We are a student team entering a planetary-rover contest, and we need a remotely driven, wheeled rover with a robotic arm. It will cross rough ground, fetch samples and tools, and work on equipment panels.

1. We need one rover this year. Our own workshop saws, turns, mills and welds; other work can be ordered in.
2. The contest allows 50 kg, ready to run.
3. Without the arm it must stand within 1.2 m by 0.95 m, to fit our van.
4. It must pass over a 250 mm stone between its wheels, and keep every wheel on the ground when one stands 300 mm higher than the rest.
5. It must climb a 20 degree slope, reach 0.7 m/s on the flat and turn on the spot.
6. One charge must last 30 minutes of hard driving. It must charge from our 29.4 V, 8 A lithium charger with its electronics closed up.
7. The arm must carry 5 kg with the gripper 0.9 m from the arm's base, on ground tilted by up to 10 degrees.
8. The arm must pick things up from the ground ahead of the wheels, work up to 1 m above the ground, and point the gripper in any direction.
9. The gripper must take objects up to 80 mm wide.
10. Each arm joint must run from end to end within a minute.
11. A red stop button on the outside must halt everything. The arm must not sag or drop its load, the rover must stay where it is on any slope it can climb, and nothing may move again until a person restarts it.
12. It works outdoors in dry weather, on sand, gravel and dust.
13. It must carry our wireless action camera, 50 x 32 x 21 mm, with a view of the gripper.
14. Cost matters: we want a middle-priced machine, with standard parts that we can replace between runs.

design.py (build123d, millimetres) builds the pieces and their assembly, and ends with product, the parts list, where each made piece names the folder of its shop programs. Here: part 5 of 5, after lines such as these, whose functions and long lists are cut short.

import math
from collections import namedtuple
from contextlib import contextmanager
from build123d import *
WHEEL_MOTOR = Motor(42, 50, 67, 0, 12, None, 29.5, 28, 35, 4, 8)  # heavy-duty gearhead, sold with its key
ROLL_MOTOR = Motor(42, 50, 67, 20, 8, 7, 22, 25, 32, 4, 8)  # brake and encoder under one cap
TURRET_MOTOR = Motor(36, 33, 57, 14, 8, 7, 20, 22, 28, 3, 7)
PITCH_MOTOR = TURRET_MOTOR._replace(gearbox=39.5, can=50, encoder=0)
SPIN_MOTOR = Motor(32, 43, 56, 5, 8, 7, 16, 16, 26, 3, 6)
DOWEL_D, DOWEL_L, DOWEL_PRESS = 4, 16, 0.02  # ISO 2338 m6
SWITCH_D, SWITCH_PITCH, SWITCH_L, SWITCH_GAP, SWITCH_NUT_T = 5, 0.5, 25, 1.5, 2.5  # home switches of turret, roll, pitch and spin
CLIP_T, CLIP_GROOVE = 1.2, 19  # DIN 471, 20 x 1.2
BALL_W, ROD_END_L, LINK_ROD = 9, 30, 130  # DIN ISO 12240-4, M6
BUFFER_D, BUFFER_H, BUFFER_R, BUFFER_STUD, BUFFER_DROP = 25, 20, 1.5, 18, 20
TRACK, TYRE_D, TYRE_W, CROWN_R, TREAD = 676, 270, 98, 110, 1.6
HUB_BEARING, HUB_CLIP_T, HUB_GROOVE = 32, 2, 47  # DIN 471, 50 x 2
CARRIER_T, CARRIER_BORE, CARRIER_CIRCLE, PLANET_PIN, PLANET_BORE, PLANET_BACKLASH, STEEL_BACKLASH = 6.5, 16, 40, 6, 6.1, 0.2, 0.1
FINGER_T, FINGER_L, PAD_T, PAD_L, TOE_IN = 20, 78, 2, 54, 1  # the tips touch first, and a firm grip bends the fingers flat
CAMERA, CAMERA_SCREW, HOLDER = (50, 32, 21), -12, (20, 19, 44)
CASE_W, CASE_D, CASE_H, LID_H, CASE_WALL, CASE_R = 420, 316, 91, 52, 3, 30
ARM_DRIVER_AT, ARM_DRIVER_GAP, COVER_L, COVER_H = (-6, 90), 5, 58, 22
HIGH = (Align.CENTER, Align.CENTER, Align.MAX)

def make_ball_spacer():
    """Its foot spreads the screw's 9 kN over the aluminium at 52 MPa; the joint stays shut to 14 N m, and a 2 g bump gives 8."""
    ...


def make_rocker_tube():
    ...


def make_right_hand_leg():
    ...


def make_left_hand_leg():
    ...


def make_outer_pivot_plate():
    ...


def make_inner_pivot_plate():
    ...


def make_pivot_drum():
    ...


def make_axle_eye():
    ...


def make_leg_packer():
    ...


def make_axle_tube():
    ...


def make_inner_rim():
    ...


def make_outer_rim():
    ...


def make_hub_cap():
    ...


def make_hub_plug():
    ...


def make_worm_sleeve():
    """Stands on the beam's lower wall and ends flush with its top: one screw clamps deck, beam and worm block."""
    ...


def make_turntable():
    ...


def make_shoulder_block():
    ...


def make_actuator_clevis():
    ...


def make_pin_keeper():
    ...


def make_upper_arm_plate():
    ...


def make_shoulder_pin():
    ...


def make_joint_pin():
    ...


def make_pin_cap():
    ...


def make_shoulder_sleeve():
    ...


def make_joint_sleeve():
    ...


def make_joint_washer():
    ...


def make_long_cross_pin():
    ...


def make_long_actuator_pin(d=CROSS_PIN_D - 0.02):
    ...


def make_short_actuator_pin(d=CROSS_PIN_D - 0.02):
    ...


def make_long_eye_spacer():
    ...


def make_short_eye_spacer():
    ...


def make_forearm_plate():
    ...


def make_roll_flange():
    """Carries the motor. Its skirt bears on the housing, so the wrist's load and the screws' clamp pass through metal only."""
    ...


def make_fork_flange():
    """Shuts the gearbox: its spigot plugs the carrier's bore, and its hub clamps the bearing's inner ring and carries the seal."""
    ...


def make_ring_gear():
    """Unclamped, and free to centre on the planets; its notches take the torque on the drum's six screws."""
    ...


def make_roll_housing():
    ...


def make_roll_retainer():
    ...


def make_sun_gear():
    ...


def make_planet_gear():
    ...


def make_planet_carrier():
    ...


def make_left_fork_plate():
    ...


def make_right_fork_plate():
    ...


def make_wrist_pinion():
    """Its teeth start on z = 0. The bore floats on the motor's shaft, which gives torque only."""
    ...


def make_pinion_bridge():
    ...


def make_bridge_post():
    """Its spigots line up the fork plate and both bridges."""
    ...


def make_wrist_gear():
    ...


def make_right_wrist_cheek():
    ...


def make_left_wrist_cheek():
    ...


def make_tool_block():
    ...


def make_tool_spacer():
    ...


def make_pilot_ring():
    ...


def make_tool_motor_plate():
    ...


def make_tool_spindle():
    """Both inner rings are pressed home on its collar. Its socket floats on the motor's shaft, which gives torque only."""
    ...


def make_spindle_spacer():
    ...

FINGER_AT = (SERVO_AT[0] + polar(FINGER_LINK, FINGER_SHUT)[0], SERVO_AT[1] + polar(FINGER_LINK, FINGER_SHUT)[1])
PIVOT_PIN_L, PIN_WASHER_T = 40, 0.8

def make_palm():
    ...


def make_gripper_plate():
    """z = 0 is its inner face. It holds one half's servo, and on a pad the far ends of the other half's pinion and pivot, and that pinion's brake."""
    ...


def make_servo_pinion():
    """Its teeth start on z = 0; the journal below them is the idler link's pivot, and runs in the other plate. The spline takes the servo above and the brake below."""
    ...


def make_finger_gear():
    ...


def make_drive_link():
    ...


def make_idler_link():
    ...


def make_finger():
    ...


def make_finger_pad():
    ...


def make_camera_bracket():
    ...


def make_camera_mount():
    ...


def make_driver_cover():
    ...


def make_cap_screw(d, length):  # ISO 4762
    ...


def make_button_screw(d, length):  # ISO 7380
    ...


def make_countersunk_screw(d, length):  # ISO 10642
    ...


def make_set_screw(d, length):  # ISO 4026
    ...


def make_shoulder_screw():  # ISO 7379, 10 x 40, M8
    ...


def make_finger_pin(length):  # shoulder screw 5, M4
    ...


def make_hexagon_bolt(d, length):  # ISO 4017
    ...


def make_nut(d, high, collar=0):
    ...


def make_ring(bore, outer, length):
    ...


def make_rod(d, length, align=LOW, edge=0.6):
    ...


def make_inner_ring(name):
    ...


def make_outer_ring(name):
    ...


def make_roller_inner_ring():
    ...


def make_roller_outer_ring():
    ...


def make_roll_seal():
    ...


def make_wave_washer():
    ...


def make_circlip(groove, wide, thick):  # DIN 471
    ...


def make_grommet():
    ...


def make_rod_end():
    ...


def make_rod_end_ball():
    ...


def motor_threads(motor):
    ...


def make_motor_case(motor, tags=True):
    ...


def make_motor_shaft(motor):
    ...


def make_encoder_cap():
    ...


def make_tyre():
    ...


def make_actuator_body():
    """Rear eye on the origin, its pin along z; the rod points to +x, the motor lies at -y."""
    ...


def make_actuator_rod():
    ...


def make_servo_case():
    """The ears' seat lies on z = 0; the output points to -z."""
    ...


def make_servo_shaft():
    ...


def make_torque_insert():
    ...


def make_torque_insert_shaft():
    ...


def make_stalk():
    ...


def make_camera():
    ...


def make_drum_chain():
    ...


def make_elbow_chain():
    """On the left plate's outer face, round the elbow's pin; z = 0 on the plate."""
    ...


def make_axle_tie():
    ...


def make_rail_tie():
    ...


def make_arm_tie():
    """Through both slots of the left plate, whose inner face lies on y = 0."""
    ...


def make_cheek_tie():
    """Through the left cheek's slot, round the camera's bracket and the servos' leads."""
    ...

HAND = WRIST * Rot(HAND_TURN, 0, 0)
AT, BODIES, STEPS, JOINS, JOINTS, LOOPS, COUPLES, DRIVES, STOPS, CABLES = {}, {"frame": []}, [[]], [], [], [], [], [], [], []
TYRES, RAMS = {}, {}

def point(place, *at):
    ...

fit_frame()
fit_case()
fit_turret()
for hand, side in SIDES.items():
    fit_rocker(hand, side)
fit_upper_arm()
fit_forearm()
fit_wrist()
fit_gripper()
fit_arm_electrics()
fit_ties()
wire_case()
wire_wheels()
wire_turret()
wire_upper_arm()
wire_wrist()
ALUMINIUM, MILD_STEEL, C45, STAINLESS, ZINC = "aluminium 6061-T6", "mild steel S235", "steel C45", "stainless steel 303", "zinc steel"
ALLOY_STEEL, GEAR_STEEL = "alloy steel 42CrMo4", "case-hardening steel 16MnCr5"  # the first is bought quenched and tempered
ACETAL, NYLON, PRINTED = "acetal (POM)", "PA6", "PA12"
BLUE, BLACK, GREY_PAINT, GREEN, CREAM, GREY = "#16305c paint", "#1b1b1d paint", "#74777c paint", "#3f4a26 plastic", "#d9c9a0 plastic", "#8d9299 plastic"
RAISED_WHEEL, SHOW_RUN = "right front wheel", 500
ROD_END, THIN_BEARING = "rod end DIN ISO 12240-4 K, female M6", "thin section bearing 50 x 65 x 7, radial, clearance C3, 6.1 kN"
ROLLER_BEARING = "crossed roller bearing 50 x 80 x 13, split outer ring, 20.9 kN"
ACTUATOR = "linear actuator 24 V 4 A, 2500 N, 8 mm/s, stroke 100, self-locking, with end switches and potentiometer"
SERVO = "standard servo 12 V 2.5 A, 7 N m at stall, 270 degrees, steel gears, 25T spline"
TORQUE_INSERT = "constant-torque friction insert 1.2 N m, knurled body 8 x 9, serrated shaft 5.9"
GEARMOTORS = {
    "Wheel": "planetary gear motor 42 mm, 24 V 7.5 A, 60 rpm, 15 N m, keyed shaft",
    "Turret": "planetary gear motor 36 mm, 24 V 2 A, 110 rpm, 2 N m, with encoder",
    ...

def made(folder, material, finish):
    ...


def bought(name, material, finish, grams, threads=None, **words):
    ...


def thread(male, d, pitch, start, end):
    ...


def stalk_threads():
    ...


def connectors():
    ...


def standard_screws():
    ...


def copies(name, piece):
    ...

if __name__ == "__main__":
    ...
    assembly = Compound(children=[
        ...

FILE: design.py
        *copies("Worm sleeve", make_worm_sleeve()),  # Worm sleeve
        *copies("Turntable", make_turntable()),  # Turntable
        *copies("Shoulder block", make_shoulder_block()),  # Shoulder block
        *copies("Bearing 6001 inner ring", make_inner_ring("6001")),  # Bearing 6001 inner ring
        *copies("Bearing 6001 outer ring", make_outer_ring("6001")),  # Bearing 6001 outer ring
        *copies("Cap screw M6x20", make_cap_screw(6, 20)),  # Cap screw M6x20
        *copies("Countersunk screw M6x20", make_countersunk_screw(6, 20)),  # Countersunk screw M6x20
        *copies("Actuator clevis", make_actuator_clevis()),  # Actuator clevis
        *copies("Button screw M6x16", make_button_screw(6, 16)),  # Button screw M6x16
        *copies("Rocker tube", make_rocker_tube()),  # Rocker tube
        *copies("Right-hand leg", make_right_hand_leg()),  # Right-hand leg
        *copies("Leg packer", make_leg_packer()),  # Leg packer
        *copies("Left-hand leg", make_left_hand_leg()),  # Left-hand leg
        *copies("Grommet", make_grommet()),  # Grommet
        *copies("Inner pivot plate", make_inner_pivot_plate()),  # Inner pivot plate
        *copies("Pivot drum", make_pivot_drum()),  # Pivot drum
        *copies("Outer pivot plate", make_outer_pivot_plate()),  # Outer pivot plate
        *copies("Bearing 6204 inner ring", make_inner_ring("6204")),  # Bearing 6204 inner ring
        *copies("Bearing 6204 outer ring", make_outer_ring("6204")),  # Bearing 6204 outer ring
        *copies("Hexagon screw M6x50", make_hexagon_bolt(6, 50)),  # Hexagon screw M6x50
        *copies("Cap screw M5x50", make_cap_screw(5, 50)),  # Cap screw M5x50
        *copies("Circlip 20", make_circlip(CLIP_GROOVE, 3, CLIP_T)),  # Circlip 20
        *copies("Axle tube", make_axle_tube()),  # Axle tube
        *copies("Axle eye", make_axle_eye()),  # Axle eye
        *copies("Cap screw M4x20", make_cap_screw(4, 20)),  # Cap screw M4x20
        *copies("Wheel motor", make_motor_case(WHEEL_MOTOR)),  # Wheel motor
        *copies("Wheel motor shaft", make_motor_shaft(WHEEL_MOTOR)),  # Wheel motor shaft
        *copies("Countersunk screw M4x12", make_countersunk_screw(4, 12)),  # Countersunk screw M4x12
        *copies("Bearing 6810 inner ring", make_inner_ring("6810")),  # Bearing 6810 inner ring
        *copies("Bearing 6810 outer ring", make_outer_ring("6810")),  # Bearing 6810 outer ring
        *copies("Button screw M6x25", make_button_screw(6, 25)),  # Button screw M6x25
        *copies("Inner rim", make_inner_rim()),  # Inner rim
        *copies("Tyre", make_tyre()),  # Tyre
        *copies("Outer rim", make_outer_rim()),  # Outer rim
        *copies("Circlip 50", make_circlip(HUB_GROOVE, 4.5, HUB_CLIP_T)),  # Circlip 50
        *copies("Hub cap", make_hub_cap()),  # Hub cap
        *copies("Hub plug", make_hub_plug()),  # Hub plug
        *copies("Cap screw M5x90", make_cap_screw(5, 90)),  # Cap screw M5x90
        *copies("Ball spacer", make_ball_spacer()),  # Ball spacer
        *copies("Link rod", make_rod(6, LINK_ROD, HIGH)),  # Link rod
        *copies("Thin nut M6", make_nut(6, 3)),  # Thin nut M6
        *copies("Rod end", make_rod_end()),  # Rod end
        *copies("Rod end ball", make_rod_end_ball()),  # Rod end ball
        *copies("Upper arm plate", make_upper_arm_plate()),  # Upper arm plate
        *copies("Long cross pin", make_long_cross_pin()),  # Long cross pin
        *copies("Long actuator pin", make_long_actuator_pin()),  # Long actuator pin
        *copies("Long eye spacer", make_long_eye_spacer()),  # Long eye spacer
        *copies("Actuator", make_actuator_body()),  # Actuator
        *copies("Actuator rod", make_actuator_rod()),  # Actuator rod
        *copies("Shoulder sleeve", make_shoulder_sleeve()),  # Shoulder sleeve
        *copies("Pin keeper", make_pin_keeper()),  # Pin keeper
        *copies("Joint washer", make_joint_washer()),  # Joint washer
        *copies("Shoulder pin", make_shoulder_pin()),  # Shoulder pin
        *copies("Pin cap", make_pin_cap()),  # Pin cap
        *copies("Countersunk screw M6x16", make_countersunk_screw(6, 16)),  # Countersunk screw M6x16
        *copies("Shoulder screw", make_shoulder_screw()),  # Shoulder screw
        *copies("Washer M8", make_ring(8.4, 16, 1.6)),  # Washer M8
        *copies("Roll flange", make_roll_flange()),  # Roll flange
        *copies("Roll motor", make_motor_case(ROLL_MOTOR)),  # Roll motor
        *copies("Roll motor shaft", make_motor_shaft(ROLL_MOTOR)),  # Roll motor shaft
        *copies("Sun gear", make_sun_gear()),  # Sun gear
        *copies("Set screw M4x5", make_set_screw(4, 5)),  # Set screw M4x5
        *copies("Ring gear", make_ring_gear()),  # Ring gear
        *copies("Planet gear", make_planet_gear()),  # Planet gear
        *copies("Planet carrier", make_planet_carrier()),  # Planet carrier
        *copies("Dowel 6x20", make_rod(PLANET_PIN, 20)),  # Dowel 6x20
        *copies("Dowel 4x16", make_rod(DOWEL_D, DOWEL_L)),  # Dowel 4x16
        *copies("Roll housing", make_roll_housing()),  # Roll housing
        *copies("Roller bearing inner ring", make_roller_inner_ring()),  # Roller bearing inner ring
        *copies("Roller bearing outer ring", make_roller_outer_ring()),  # Roller bearing outer ring
        *copies("Roll retainer", make_roll_retainer()),  # Roll retainer
        *copies("Fork flange", make_fork_flange()),  # Fork flange
        *copies("Roll seal", make_roll_seal()),  # Roll seal
        *copies("Cap screw M4x16", make_cap_screw(4, 16)),  # Cap screw M4x16
        *copies("Cap screw M4x40", make_cap_screw(4, 40)),  # Cap screw M4x40
        *copies("Forearm plate", make_forearm_plate()),  # Forearm plate
        *copies("Bearing 6901 inner ring", make_inner_ring("6901")),  # Bearing 6901 inner ring
        *copies("Bearing 6901 outer ring", make_outer_ring("6901")),  # Bearing 6901 outer ring
        *copies("Joint sleeve", make_joint_sleeve()),  # Joint sleeve
        *copies("Joint pin", make_joint_pin()),  # Joint pin
        *copies("Short eye spacer", make_short_eye_spacer()),  # Short eye spacer
        *copies("Short actuator pin", make_short_actuator_pin()),  # Short actuator pin
        *copies("Left fork plate", make_left_fork_plate()),  # Left fork plate
        *copies("Right fork plate", make_right_fork_plate()),  # Right fork plate
        *copies("Pitch motor", make_motor_case(PITCH_MOTOR, tags=False)),  # Pitch motor
        *copies("Pitch motor shaft", make_motor_shaft(PITCH_MOTOR)),  # Pitch motor shaft
        *copies("Pitch motor encoder", make_encoder_cap()),  # Pitch motor encoder
        *copies("Countersunk screw M3x12", make_countersunk_screw(3, 12)),  # Countersunk screw M3x12
        *copies("Wrist pinion", make_wrist_pinion()),  # Wrist pinion
        *copies("Tool block", make_tool_block()),  # Tool block
        *copies("Tool spacer", make_tool_spacer()),  # Tool spacer
        *copies("Cap screw M4x35", make_cap_screw(4, 35)),  # Cap screw M4x35
        *copies("Tool motor plate", make_tool_motor_plate()),  # Tool motor plate
        *copies("Spin motor", make_motor_case(SPIN_MOTOR)),  # Spin motor
        *copies("Spin motor shaft", make_motor_shaft(SPIN_MOTOR)),  # Spin motor shaft
        *copies("Tool spindle", make_tool_spindle()),  # Tool spindle
        *copies("Wave washer", make_wave_washer()),  # Wave washer
        *copies("Pilot ring", make_pilot_ring()),  # Pilot ring
        *copies("Left wrist cheek", make_left_wrist_cheek()),  # Left wrist cheek
        *copies("Right wrist cheek", make_right_wrist_cheek()),  # Right wrist cheek
        *copies("Wrist gear", make_wrist_gear()),  # Wrist gear
        *copies("Button screw M4x16", make_button_screw(4, 16)),  # Button screw M4x16
        *copies("Bridge post", make_bridge_post()),  # Bridge post
        *copies("Pinion bridge", make_pinion_bridge()),  # Pinion bridge
        *copies("Cap screw M6x50", make_cap_screw(6, 50)),  # Cap screw M6x50
        *copies("Camera bracket", make_camera_bracket()),  # Camera bracket
        *copies("Button screw M4x10", make_button_screw(4, 10)),  # Button screw M4x10
        *copies("Camera stalk", make_stalk()),  # Camera stalk
        *copies("Camera mount", make_camera_mount()),  # Camera mount
        *copies("Camera", make_camera()),  # Camera
        *copies("Button screw M5x25", make_button_screw(5, 25)),  # Button screw M5x25
        *copies("Spindle spacer", make_spindle_spacer()),  # Spindle spacer
        *copies("Palm", make_palm()),  # Palm
        *copies("Gripper plate", make_gripper_plate()),  # Gripper plate
        *copies("Torque insert", make_torque_insert()),  # Torque insert
        *copies("Torque insert shaft", make_torque_insert_shaft()),  # Torque insert shaft
        *copies("Servo", make_servo_case()),  # Servo
        *copies("Servo shaft", make_servo_shaft()),  # Servo shaft
        *copies("Servo pinion", make_servo_pinion()),  # Servo pinion
        *copies("Pivot pin", make_finger_pin(PIVOT_PIN_L)),  # Pivot pin
        *copies("Button screw M3x12", make_button_screw(3, 12)),  # Button screw M3x12
        *copies("Lock nut M3", make_nut(3, 2.4, 1.6)),  # Lock nut M3
        *copies("Drive link", make_drive_link()),  # Drive link
        *copies("Dowel 4x8", make_rod(DOWEL_D, 8)),  # Dowel 4x8
        *copies("Finger gear", make_finger_gear()),  # Finger gear
        *copies("Idler link", make_idler_link()),  # Idler link
        *copies("Finger", make_finger()),  # Finger
        *copies("Finger pad", make_finger_pad()),  # Finger pad
        *copies("Finger pin", make_finger_pin(FINGER_T)),  # Finger pin
        *copies("Washer M4", make_ring(4.3, 9, PIN_WASHER_T)),  # Washer M4
        *copies("Lock nut M4", make_nut(4, 3.2, 1.8)),  # Lock nut M4
        *copies("Cap screw M4x50", make_cap_screw(4, 50)),  # Cap screw M4x50
        *copies("Cap screw M3x50", make_cap_screw(3, 50)),  # Cap screw M3x50
        *copies("Spacer M3x5", make_ring(3.2, 6, ARM_DRIVER_GAP)),  # Spacer M3x5
        *copies("Driver cover", make_driver_cover()),  # Driver cover
        *copies("Cap screw M3x16", make_cap_screw(3, 16)),  # Cap screw M3x16
        *copies("Elbow chain", make_elbow_chain()),  # Elbow chain
        *copies("Button screw M3x8", make_button_screw(3, 8)),  # Button screw M3x8
        *copies("Drum chain", make_drum_chain()),  # Drum chain
        *copies("Axle tie", make_axle_tie()),  # Axle tie
        *copies("Rail tie", make_rail_tie()),  # Rail tie
        *copies("Arm tie", make_arm_tie()),  # Arm tie
        *copies("Cheek tie", make_cheek_tie()),  # Cheek tie
    ])

    product = {
        "name": "Planetary exploration rover with a six-axis arm",
        "yearly": 1,
        # Every screw and set screw without a lock nut is fitted with medium thread locker.
        "pieces": {
            "Side rail": made("side_rail", MILD_STEEL, BLUE),
            "Nose beam": made("nose_beam", MILD_STEEL, BLUE),
            "Tail beam": made("tail_beam", MILD_STEEL, BLUE),
            "Worm beam": made("worm_beam", MILD_STEEL, BLUE),
            "Bar beam": made("bar_beam", MILD_STEEL, BLUE),
            "Crush sleeve": made("crush_sleeve", STAINLESS, "stainless steel"),
            "Post sleeve": made("post_sleeve", STAINLESS, "stainless steel"),
            "Axle block": made("axle_block", ALUMINIUM, "aluminium"),
            "Rocker axle": made("rocker_axle", ALLOY_STEEL, "steel"),
            "Axle sleeve": made("axle_sleeve", ACETAL, "white plastic"),
            "Bar post": made("bar_post", STAINLESS, "stainless steel"),
            "Differential bar": made("differential_bar", ALUMINIUM, "aluminium"),
            "Bar hub": made("bar_hub", ALUMINIUM, "aluminium"),
            "Stop block": made("stop_block", ALUMINIUM, "aluminium"),
            "Tray": made("tray", ALUMINIUM, "aluminium"),
            "Driver board": made("driver_board", "FR4", "#15361f plastic"),
            "Wheel driver board": made("wheel_driver_board", "FR4", "#15361f plastic"),
            "Power board": made("power_board", "FR4", "#15361f plastic"),
            "Deck": made("deck", ALUMINIUM, "aluminium"),
            "Turret housing": made("turret_housing", NYLON, CREAM),
            "Turret liner": made("turret_liner", ALUMINIUM, "aluminium"),
            "Turret spacer": made("turret_spacer", STAINLESS, "stainless steel"),
            "Turret shaft": made("turret_shaft", C45, "steel"),
            "Worm wheel": made("worm_wheel", NYLON, CREAM),
            "Worm wheel hub": made("worm_wheel_hub", ALUMINIUM, "aluminium"),
            "Upper wheel lip": made("upper_wheel_lip", ACETAL, CREAM),
            "Lower wheel lip": made("lower_wheel_lip", ACETAL, CREAM),
            "Turret end washer": made("turret_end_washer", STAINLESS, "stainless steel"),
            "Worm": made("worm", C45, "steel"),
            "Worm block": made("worm_block", ALUMINIUM, "aluminium"),
            "Worm sleeve": made("worm_sleeve", STAINLESS, "stainless steel"),
            "Worm motor plate": made("worm_motor_plate", ALUMINIUM, "aluminium"),
            "Turntable": made("turntable", ALUMINIUM, "aluminium"),
            "Shoulder block": made("shoulder_block", ALUMINIUM, "aluminium"),
            "Actuator clevis": made("actuator_clevis", ALUMINIUM, "aluminium"),
            "Rocker tube": made("rocker_tube", MILD_STEEL, BLUE),
            "Right-hand leg": made("right_hand_leg", MILD_STEEL, BLUE),
            "Leg packer": made("leg_packer", ALUMINIUM, BLACK),
            "Left-hand leg": made("left_hand_leg", MILD_STEEL, BLUE),
            "Inner pivot plate": made("inner_pivot_plate", ALUMINIUM, "aluminium"),
            "Pivot drum": made("pivot_drum", ACETAL, "white plastic"),
            "Outer pivot plate": made("outer_pivot_plate", ALUMINIUM, "aluminium"),
            "Axle tube": made("axle_tube", ALUMINIUM, "aluminium"),
            "Axle eye": made("axle_eye", ALUMINIUM, "aluminium"),
            "Inner rim": made("inner_rim", ALUMINIUM, BLACK),
            "Outer rim": made("outer_rim", ALUMINIUM, BLACK),
            "Hub cap": made("hub_cap", ALUMINIUM, "aluminium"),
            "Hub plug": made("hub_plug", ALUMINIUM, "aluminium"),
            "Ball spacer": made("ball_spacer", ALLOY_STEEL, ZINC),
            "Upper arm plate": made("upper_arm_plate", ALUMINIUM, "aluminium"),
            "Long cross pin": made("long_cross_pin", STAINLESS, "stainless steel"),
            "Long actuator pin": made("long_actuator_pin", ALLOY_STEEL, "steel"),
            "Pin keeper": made("pin_keeper", ALUMINIUM, "aluminium"),
            "Long eye spacer": made("long_eye_spacer", ACETAL, "white plastic"),
            "Shoulder sleeve": made("shoulder_sleeve", ALUMINIUM, BLACK),
            "Joint washer": made("joint_washer", STAINLESS, "stainless steel"),
            "Shoulder pin": made("shoulder_pin", STAINLESS, "stainless steel"),
            "Pin cap": made("pin_cap", STAINLESS, "stainless steel"),
            "Roll flange": made("roll_flange", ALUMINIUM, GREY_PAINT),
            "Sun gear": made("sun_gear", ALLOY_STEEL, "steel"),
            "Ring gear": made("ring_gear", PRINTED, GREY),
            "Planet gear": made("planet_gear", ACETAL, "white plastic"),
            "Planet carrier": made("planet_carrier", ALUMINIUM, "aluminium"),
            "Roll housing": made("roll_housing", ALUMINIUM, BLACK),
            "Roll retainer": made("roll_retainer", ALUMINIUM, "aluminium"),
            "Fork flange": made("fork_flange", ALUMINIUM, "aluminium"),
            "Forearm plate": made("forearm_plate", ALUMINIUM, "aluminium"),
            "Joint sleeve": made("joint_sleeve", ALUMINIUM, BLACK),
            "Joint pin": made("joint_pin", STAINLESS, "stainless steel"),
            "Short eye spacer": made("short_eye_spacer", ACETAL, "white plastic"),
            "Short actuator pin": made("short_actuator_pin", ALLOY_STEEL, "steel"),
            "Left fork plate": made("left_fork_plate", ALUMINIUM, "aluminium"),
            "Right fork plate": made("right_fork_plate", ALUMINIUM, "aluminium"),
            "Wrist pinion": made("wrist_pinion", ALLOY_STEEL, "steel"),
            "Tool block": made("tool_block", ALUMINIUM, "aluminium"),
            "Tool spacer": made("tool_spacer", ALUMINIUM, "aluminium"),
            "Tool motor plate": made("tool_motor_plate", ALUMINIUM, "aluminium"),
            "Tool spindle": made("tool_spindle", ALLOY_STEEL, "steel"),
            "Pilot ring": made("pilot_ring", STAINLESS, "stainless steel"),
            "Left wrist cheek": made("left_wrist_cheek", ALUMINIUM, "aluminium"),
            "Right wrist cheek": made("right_wrist_cheek", ALUMINIUM, "aluminium"),
            "Wrist gear": made("wrist_gear", ALLOY_STEEL, ZINC),
            "Bridge post": made("bridge_post", ALUMINIUM, "aluminium"),
            "Pinion bridge": made("pinion_bridge", ALUMINIUM, "aluminium"),
            "Camera bracket": made("camera_bracket", PRINTED, "black plastic"),
            "Camera mount": made("camera_mount", PRINTED, "black plastic"),
            "Spindle spacer": made("spindle_spacer", ALUMINIUM, "aluminium"),
            "Palm": made("palm", PRINTED, GREY),
            "Gripper plate": made("gripper_plate", PRINTED, GREY),
            "Servo pinion": made("servo_pinion", GEAR_STEEL, "steel"),
            "Finger gear": made("finger_gear", GEAR_STEEL, "steel"),
            "Drive link": made("drive_link", ALUMINIUM, "aluminium"),
            "Idler link": made("idler_link", ALUMINIUM, "aluminium"),
            "Finger": made("finger", PRINTED, GREY),
            "Finger pad": made("finger_pad", "rubber", "#d8cfb4 rubber"),
            "Driver cover": made("driver_cover", PRINTED, "black plastic"),
            "Bar bush": bought("flanged plain bush 15 x 17 x 8, flange 23, plastic", ACETAL, "grey plastic", 1),
            "Large washer M8x24": bought("large or penny washer ISO7093 M8, 24 x 2, zinc steel", ZINC, ZINC, 6.2),
            "Lock nut M8": {"bought": "ISO7040 M8"},
            "Buffer": bought("rubber stop buffer 25 x 20, stud M6 x 18", "rubber", "black rubber", 22, thread(True, 6, 1, 0, -BUFFER_STUD)),
            "Case foot": bought("nylon washer 6.6 x 20 x 5", NYLON, "black plastic", 1.6),
            "Case": bought("protective case 420 x 316 x 143, base", "PP", GREEN, 900),
            "Standoff": {"bought": "STANDOFF M3x15"},
            "Lock nut M6": {"bought": "ISO7040 M6"},
            **connectors(),
            "Stop button": bought("emergency stop button 22 mm, 40 mm head, twist release, 1 NC", NYLON, "red plastic", 45, thread(True, 22, 1.5, 0, -14)),
            "Stop button nut": bought("fixing ring M22 x 1.5, nylon", NYLON, "grey plastic", 4, thread(False, 22, 1.5, 0, 6)),
            "Start button": bought("panel push button 16 mm, momentary, flush, 3 A", "stainless steel 304", "stainless steel", 16, thread(True, 16, 1, 0, -15)),
            "Start button nut": bought("fixing nut M16 x 1, brass", "brass", "nickel", 2, thread(False, 16, 1, 0, 3)),
            "Socket cap": bought("sealing cap M21 x 1 for the circular connector", NYLON, "black plastic", 3, thread(False, 21, 1, 4, 13)),
            "Isolator": bought("battery isolator switch 100 A 32 V, sealed, with key, for a 22 mm hole", NYLON, "black plastic", 75, thread(True, 22, 1.5, -CASE_WALL, 12)),
            "Isolator nut": bought("fixing nut M22 x 1.5, nylon", NYLON, "black plastic", 4, thread(False, 22, 1.5, 0, 6)),
            "Controller": bought("microcontroller board 5 V 1 W, with 22 PWM outputs, 16 analogue and 4 encoder inputs", "FR4", "blue plastic", 30),
            "Radio": bought("radio module 5 GHz, 5 V 6 W, Ethernet, with its aerial", "FR4", "green plastic", 35),
            "Computer": bought("single-board computer 5 V 15 W with heat sink", "FR4", "black plastic", 140),
            "Contactor": bought("contactor 24 V coil, 80 A, with auxiliary NO contact", NYLON, "black plastic", 110),
            "Fuse": bought("fuse 60 A 32 V in its holder", NYLON, "black plastic", 40),
            "Battery": bought("lithium-ion battery pack 7S 25.2 V 20 Ah 60 A with protection and balancing board, thermistor, XT90 socket and fused 10 A charge port", "ABS", "blue plastic", 2800),
            "Battery plug": bought("XT90 anti-spark cable plug, 90 A", NYLON, "yellow plastic", 9),
            "Charge plug": bought("XT60 cable plug, 60 A", NYLON, "yellow plastic", 4),
            "Case lid": bought("protective case 420 x 316 x 143, lid", "PP", GREEN, 750),
            "Hinge pin": {"bought": "ISO2338 4x80"},
            "Case latch": bought("clip latch 34 wide for the protective case", NYLON, "black plastic", 22),
            "Large washer M6x18": bought("large or penny washer ISO7093 M6, 18 x 1.6, zinc steel", ZINC, ZINC, 2.8),
            "Washer M6": {"bought": "ISO7089 M6"},
            "Bearing 6005 inner ring": {"bought": "BEARING 6005"},
            "Bearing 6005 outer ring": {"bought": "BEARING 6005"},
            "Shim ring": bought("shim ring 25 x 35 x 1, steel, DIN 988", "steel", "steel", 3.7),
            "Key": bought("parallel key DIN6885 A 8 x 7 x 20, steel C45", C45, "steel", 8),
            "Magnet": {"bought": "MAGNET 4x2"},
            "Home switch": bought("Hall-effect proximity switch M5 x 0.5, 5 to 24 V, NPN, three-core lead", "stainless steel 303", "stainless steel", 4, thread(True, SWITCH_D, SWITCH_PITCH, 0, SWITCH_L)),
            "Switch nut": bought("fixing nut M5 x 0.5, stainless", STAINLESS, "stainless steel", 0.4, thread(False, SWITCH_D, SWITCH_PITCH, 0, SWITCH_NUT_T)),
            "Bearing 6902 inner ring": {"bought": "BEARING 6902"},
            "Bearing 6902 outer ring": {"bought": "BEARING 6902"},
            "Turret motor": bought(GEARMOTORS["Turret"], "steel", "steel", 405, motor_threads(TURRET_MOTOR)),
            "Turret motor shaft": bought(GEARMOTORS["Turret"], "steel", "steel", 10),
            "Bearing 6001 inner ring": {"bought": "BEARING 6001"},
            "Bearing 6001 outer ring": {"bought": "BEARING 6001"},
            "Grommet": bought("rubber grommet for a 12 mm hole, 12 x 8, 1.5 mm panel", "rubber", "black rubber", 0.9, flexible=True),
            "Bearing 6204 inner ring": {"bought": "BEARING 6204"},
            "Bearing 6204 outer ring": {"bought": "BEARING 6204"},
            "Circlip 20": bought("shaft circlip DIN 471 20 x 1.2, groove 19 x 1.3", "spring steel", "blackened steel", 1.3, flexible=True),
            "Wheel motor": bought(GEARMOTORS["Wheel"], "steel", "steel", 735, motor_threads(WHEEL_MOTOR)),
            "Wheel motor shaft": bought(GEARMOTORS["Wheel"], "steel", "steel", 34),
            "Bearing 6810 inner ring": bought(THIN_BEARING, "bearing steel", "steel", 24),
            "Bearing 6810 outer ring": bought(THIN_BEARING, "bearing steel", "steel", 27),
            "Tyre": bought("semi-pneumatic tyre 270 x 98 for a 5 inch split rim, honeycomb tread", "rubber", "#262626 rubber", 1380),
            "Circlip 50": bought("shaft circlip DIN 471 50 x 2, groove 47 x 2.15", "spring steel", "blackened steel", 10, flexible=True),
            "Link rod": {"bought": "ROD M6x130"},
            "Thin nut M6": {"bought": "ISO4035 M6"},
            "Rod end": bought(ROD_END, ZINC, ZINC, 19.6, [{"male": False, "d": 6, "pitch": 1, "from": [ROD_END_L, 0, 0], "to": [ROD_END_L - 12, 0, 0]}]),
            "Rod end ball": bought(ROD_END, "bearing steel", "chrome", 5.4),
            "Actuator": bought(ACTUATOR, ALUMINIUM, "#b9bcc0 paint", 850),
            "Actuator rod": bought(ACTUATOR, ALUMINIUM, "aluminium", 150),
            "Shoulder screw": bought("shoulder screw 10 x 40, M8, ISO 7379, 12.9", "steel", "blackened steel", 38.9, thread(True, 8, 1.25, -2.8, -13)),
            "Washer M8": {"bought": "ISO7089 M8"},
            "Roll motor": bought(GEARMOTORS["Roll"], "steel", "steel", 830, motor_threads(ROLL_MOTOR)),
            "Roll motor shaft": bought(GEARMOTORS["Roll"], "steel", "steel", 11),
            "Dowel 6x20": {"bought": "ISO2338 6x20"},
            "Dowel 4x16": {"bought": "ISO2338 4x16"},
            "Dowel 4x8": {"bought": "ISO2338 4x8"},
            "Roller bearing inner ring": bought(ROLLER_BEARING, "bearing steel", "steel", 157),
            "Roller bearing outer ring": bought(ROLLER_BEARING, "bearing steel", "steel", 113),
            "Roll seal": {"bought": "ORING 69x1.5"},
            "Bearing 6901 inner ring": {"bought": "BEARING 6901"},
            "Bearing 6901 outer ring": {"bought": "BEARING 6901"},
            "Pitch motor": bought(GEARMOTORS["Pitch"], "steel", "steel", 397, motor_threads(PITCH_MOTOR)),
            "Pitch motor shaft": bought(GEARMOTORS["Pitch"], "steel", "steel", 10),
            "Pitch motor encoder": bought(GEARMOTORS["Pitch"], "ABS", "black plastic", 70),
            "Spin motor": bought(GEARMOTORS["Spin"], "steel", "steel", 300, motor_threads(SPIN_MOTOR)),
            "Spin motor shaft": bought(GEARMOTORS["Spin"], "steel", "steel", 9),
            "Wave washer": bought("wave spring washer for bearing 6001, 27.6 x 23 x 0.3, 40 N", "spring steel", "bright steel", 0.43, flexible=True),
            "Camera stalk": bought("ball-jointed stalk, quarter inch, 8 links, threaded ends", ACETAL, "#e23a1e plastic", 22, stalk_threads()),
            "Camera": bought("wireless action camera 50 x 32 x 21, self-contained", "ABS", "black plastic", 55, [{"male": False, "d": 5, "pitch": 0.8, "from": [CAMERA_SCREW, CAMERA[1] / 2, 0], "to": [CAMERA_SCREW, CAMERA[1] / 2 - 8, 0]}]),
            "Torque insert": bought(TORQUE_INSERT, "steel", "steel", 2.6),
            "Torque insert shaft": bought(TORQUE_INSERT, "steel", "steel", 2.3),
            "Servo": bought(SERVO, "ABS", "black plastic", 66),
            "Servo shaft": bought(SERVO, "steel", "steel", 2),
            "Pivot pin": bought("shoulder screw 5 x 40, M4, 12.9", "steel", "blackened steel", 8.5, thread(True, 4, 0.7, -1, -8)),
            "Finger pin": bought("shoulder screw 5 x 20, M4, 12.9", "steel", "blackened steel", 5.4, thread(True, 4, 0.7, -1, -8)),
            "Lock nut M3": {"bought": "ISO10511 M3"},
            "Lock nut M4": {"bought": "ISO10511 M4"},
            "Washer M4": {"bought": "ISO7089 M4"},
            "Spacer M3x5": bought("round spacer M3 x 5, bore 3.2, outside 6, nylon", NYLON, "white plastic", 0.1),
            "Elbow chain": bought("cable chain 11 x 15, R 39, with mounting feet", "PA6-GF30", "black plastic", 16),
            "Drum chain": bought("twisting cable chain 11 x 15, 560 long, with mounting feet", "PA6-GF30", "black plastic", 35),
            "Axle tie": bought("cable tie 7.6 wide, UV-stabilised nylon, 540 N", NYLON, "black plastic", 2),
            "Rail tie": bought("cable tie 4.8 wide, UV-stabilised nylon, 220 N", NYLON, "black plastic", 1.4),
            "Arm tie": bought("cable tie 4.8 wide, natural nylon, 220 N", NYLON, "white plastic", 0.8),
            "Cheek tie": bought("cable tie 2.5 wide, natural nylon, 80 N", NYLON, "white plastic", 0.3),
            **standard_screws(),
        },
        "bodies": BODIES,
        "joins": JOINS,
        # Wrist gear and left cheek are a matched pair: screwed together on a stepped mandrel in their bores, their dowel holes are drilled
        #   and reamed through both. The gear's are then eased to their slip fit, and it goes back on the same way round.
        "tolerances": {"together": [["Wrist gear", "Left wrist cheek"]]},
        "joints": JOINTS,
        "stops": STOPS,
        "loops": LOOPS,
        "couples": COUPLES,
        "slings": [["Drum chain-1", "forearm", "fork"]],
        "drives": DRIVES,
        "tools": [{"on": "Palm-1", "at": point(HAND, FINGER_AT[0] + FINGER_L - PAD_L / 2, 0, 0), "payload_kg": 5}],
        "rolls": {"along": [0, -1, 0], "wheels": [[wheel, tyre] for wheel, tyre in TYRES.items() if wheel != RAISED_WHEEL]},
        # Battery rail, 25.2 V, 60 A: pack - XT90 plug - 60 A fuse - isolator in the rear wall - contactor's feed. From there a 5 A fuse feeds the
        #   5 V converter, and behind that a 2 A fuse feeds CONTROL.
        # Charging, 29.4 V, 8 A: capped socket in the rear wall, with sunk female contacts - XT60 plug - the pack's fused charge port; the case stays shut.
        # Stop circuit, 25.2 V, 1.2 A: CONTROL - stop button - start button, bridged by the contactor's auxiliary contact - RUN.
        #   RUN feeds the contactor's coil and every relay and brake, and the controller reads it on the state lead. It stays off until start is pressed.
        #   Without RUN the bridges block at once, so that the relays open without current; each then puts a braking resistor across its motor,
        #   and wheels and spin only creep. The brakes hold roll and pitch, worm and actuators lock themselves, and the friction inserts keep the grip.
        # Motor rail, 25.2 V, 50 A: behind the contactor. One fused red and black pair to each driver: 20 A for the wheels' (2 x 7.5 A,
        #   2 x 11 A for moments), 10 A for the arm's. The controller holds each motor to its peak by the shunt amplifiers, at 200 mV/A.
        #   Driver 1: right wheels; driver 4: left wheels. They have 30 A relays, and brake with 11 A at most. Their pairs leave by the outer sockets
        #   and run inside the rocker tubes.
        #   Driver 2: turret motor with encoder and home switch, and the shoulder's actuator with potentiometer and end switches, by the second socket;
        #   the actuator's pair has two contacts a pole.
        #   Driver 3: roll motor with brake, and spin motor, each with encoder and home switch, by the middle socket and the wrapped loom;
        #   the roll motor's pair has two contacts a pole.
        #   Driver 5, on the upper arm: the elbow's actuator, and the pitch motor with brake, encoder and home switch. Its supply, 7.4 A at most, has
        #   the fourth socket to itself, on 30 A contacts and cores of 1 mm2; stop circuit and signals come by the middle one. All run up the loom.
        # Sensors, 5 V, 1 A: each driver makes it from CONTROL, so the encoders count on through a stop.
        # Servo rail, 12 V, 2.5 A: converter on the motor rail behind a 5 A fuse, with a clamp diode. An electronic fuse holds each servo to 1.25 A and
        #   reports its current on the state lead; the controller stops closing at the grip that is asked for, and eases off to 0.3 A while the insert holds.
        #   A three-core lead runs to each servo through the loom and the drum's chain.
        # Logic rail, 5 V, 5 A: computer, radio and controller. Ribbons take each driver's commands, currents and sensors to the controller.
        # The camera has its own cell and sends by radio.
        "cables": CABLES,
        "order": STEPS[0],
        "show": [
            {"move": {"roll": SHOW_RUN, RAISED_WHEEL: round(math.degrees(2 * SHOW_RUN / TYRE_D))}, "seconds": 1.5},
            {"move": {"turret": 30, "shoulder": -45, "elbow": -20, "pitch": 60, "first finger": 50, "second finger": 50}, "seconds": 1.8},
            {"move": {"forearm roll": 30, "spin": 50, "first finger": 10, "second finger": 10}, "seconds": 1},
            {"move": {"turret": -40, "shoulder": 0, "elbow": 0, "forearm roll": 0, "pitch": 110}, "seconds": 1.8},
        ],
        "spec": {"grams": 48000, "volts": 25.2},
    }
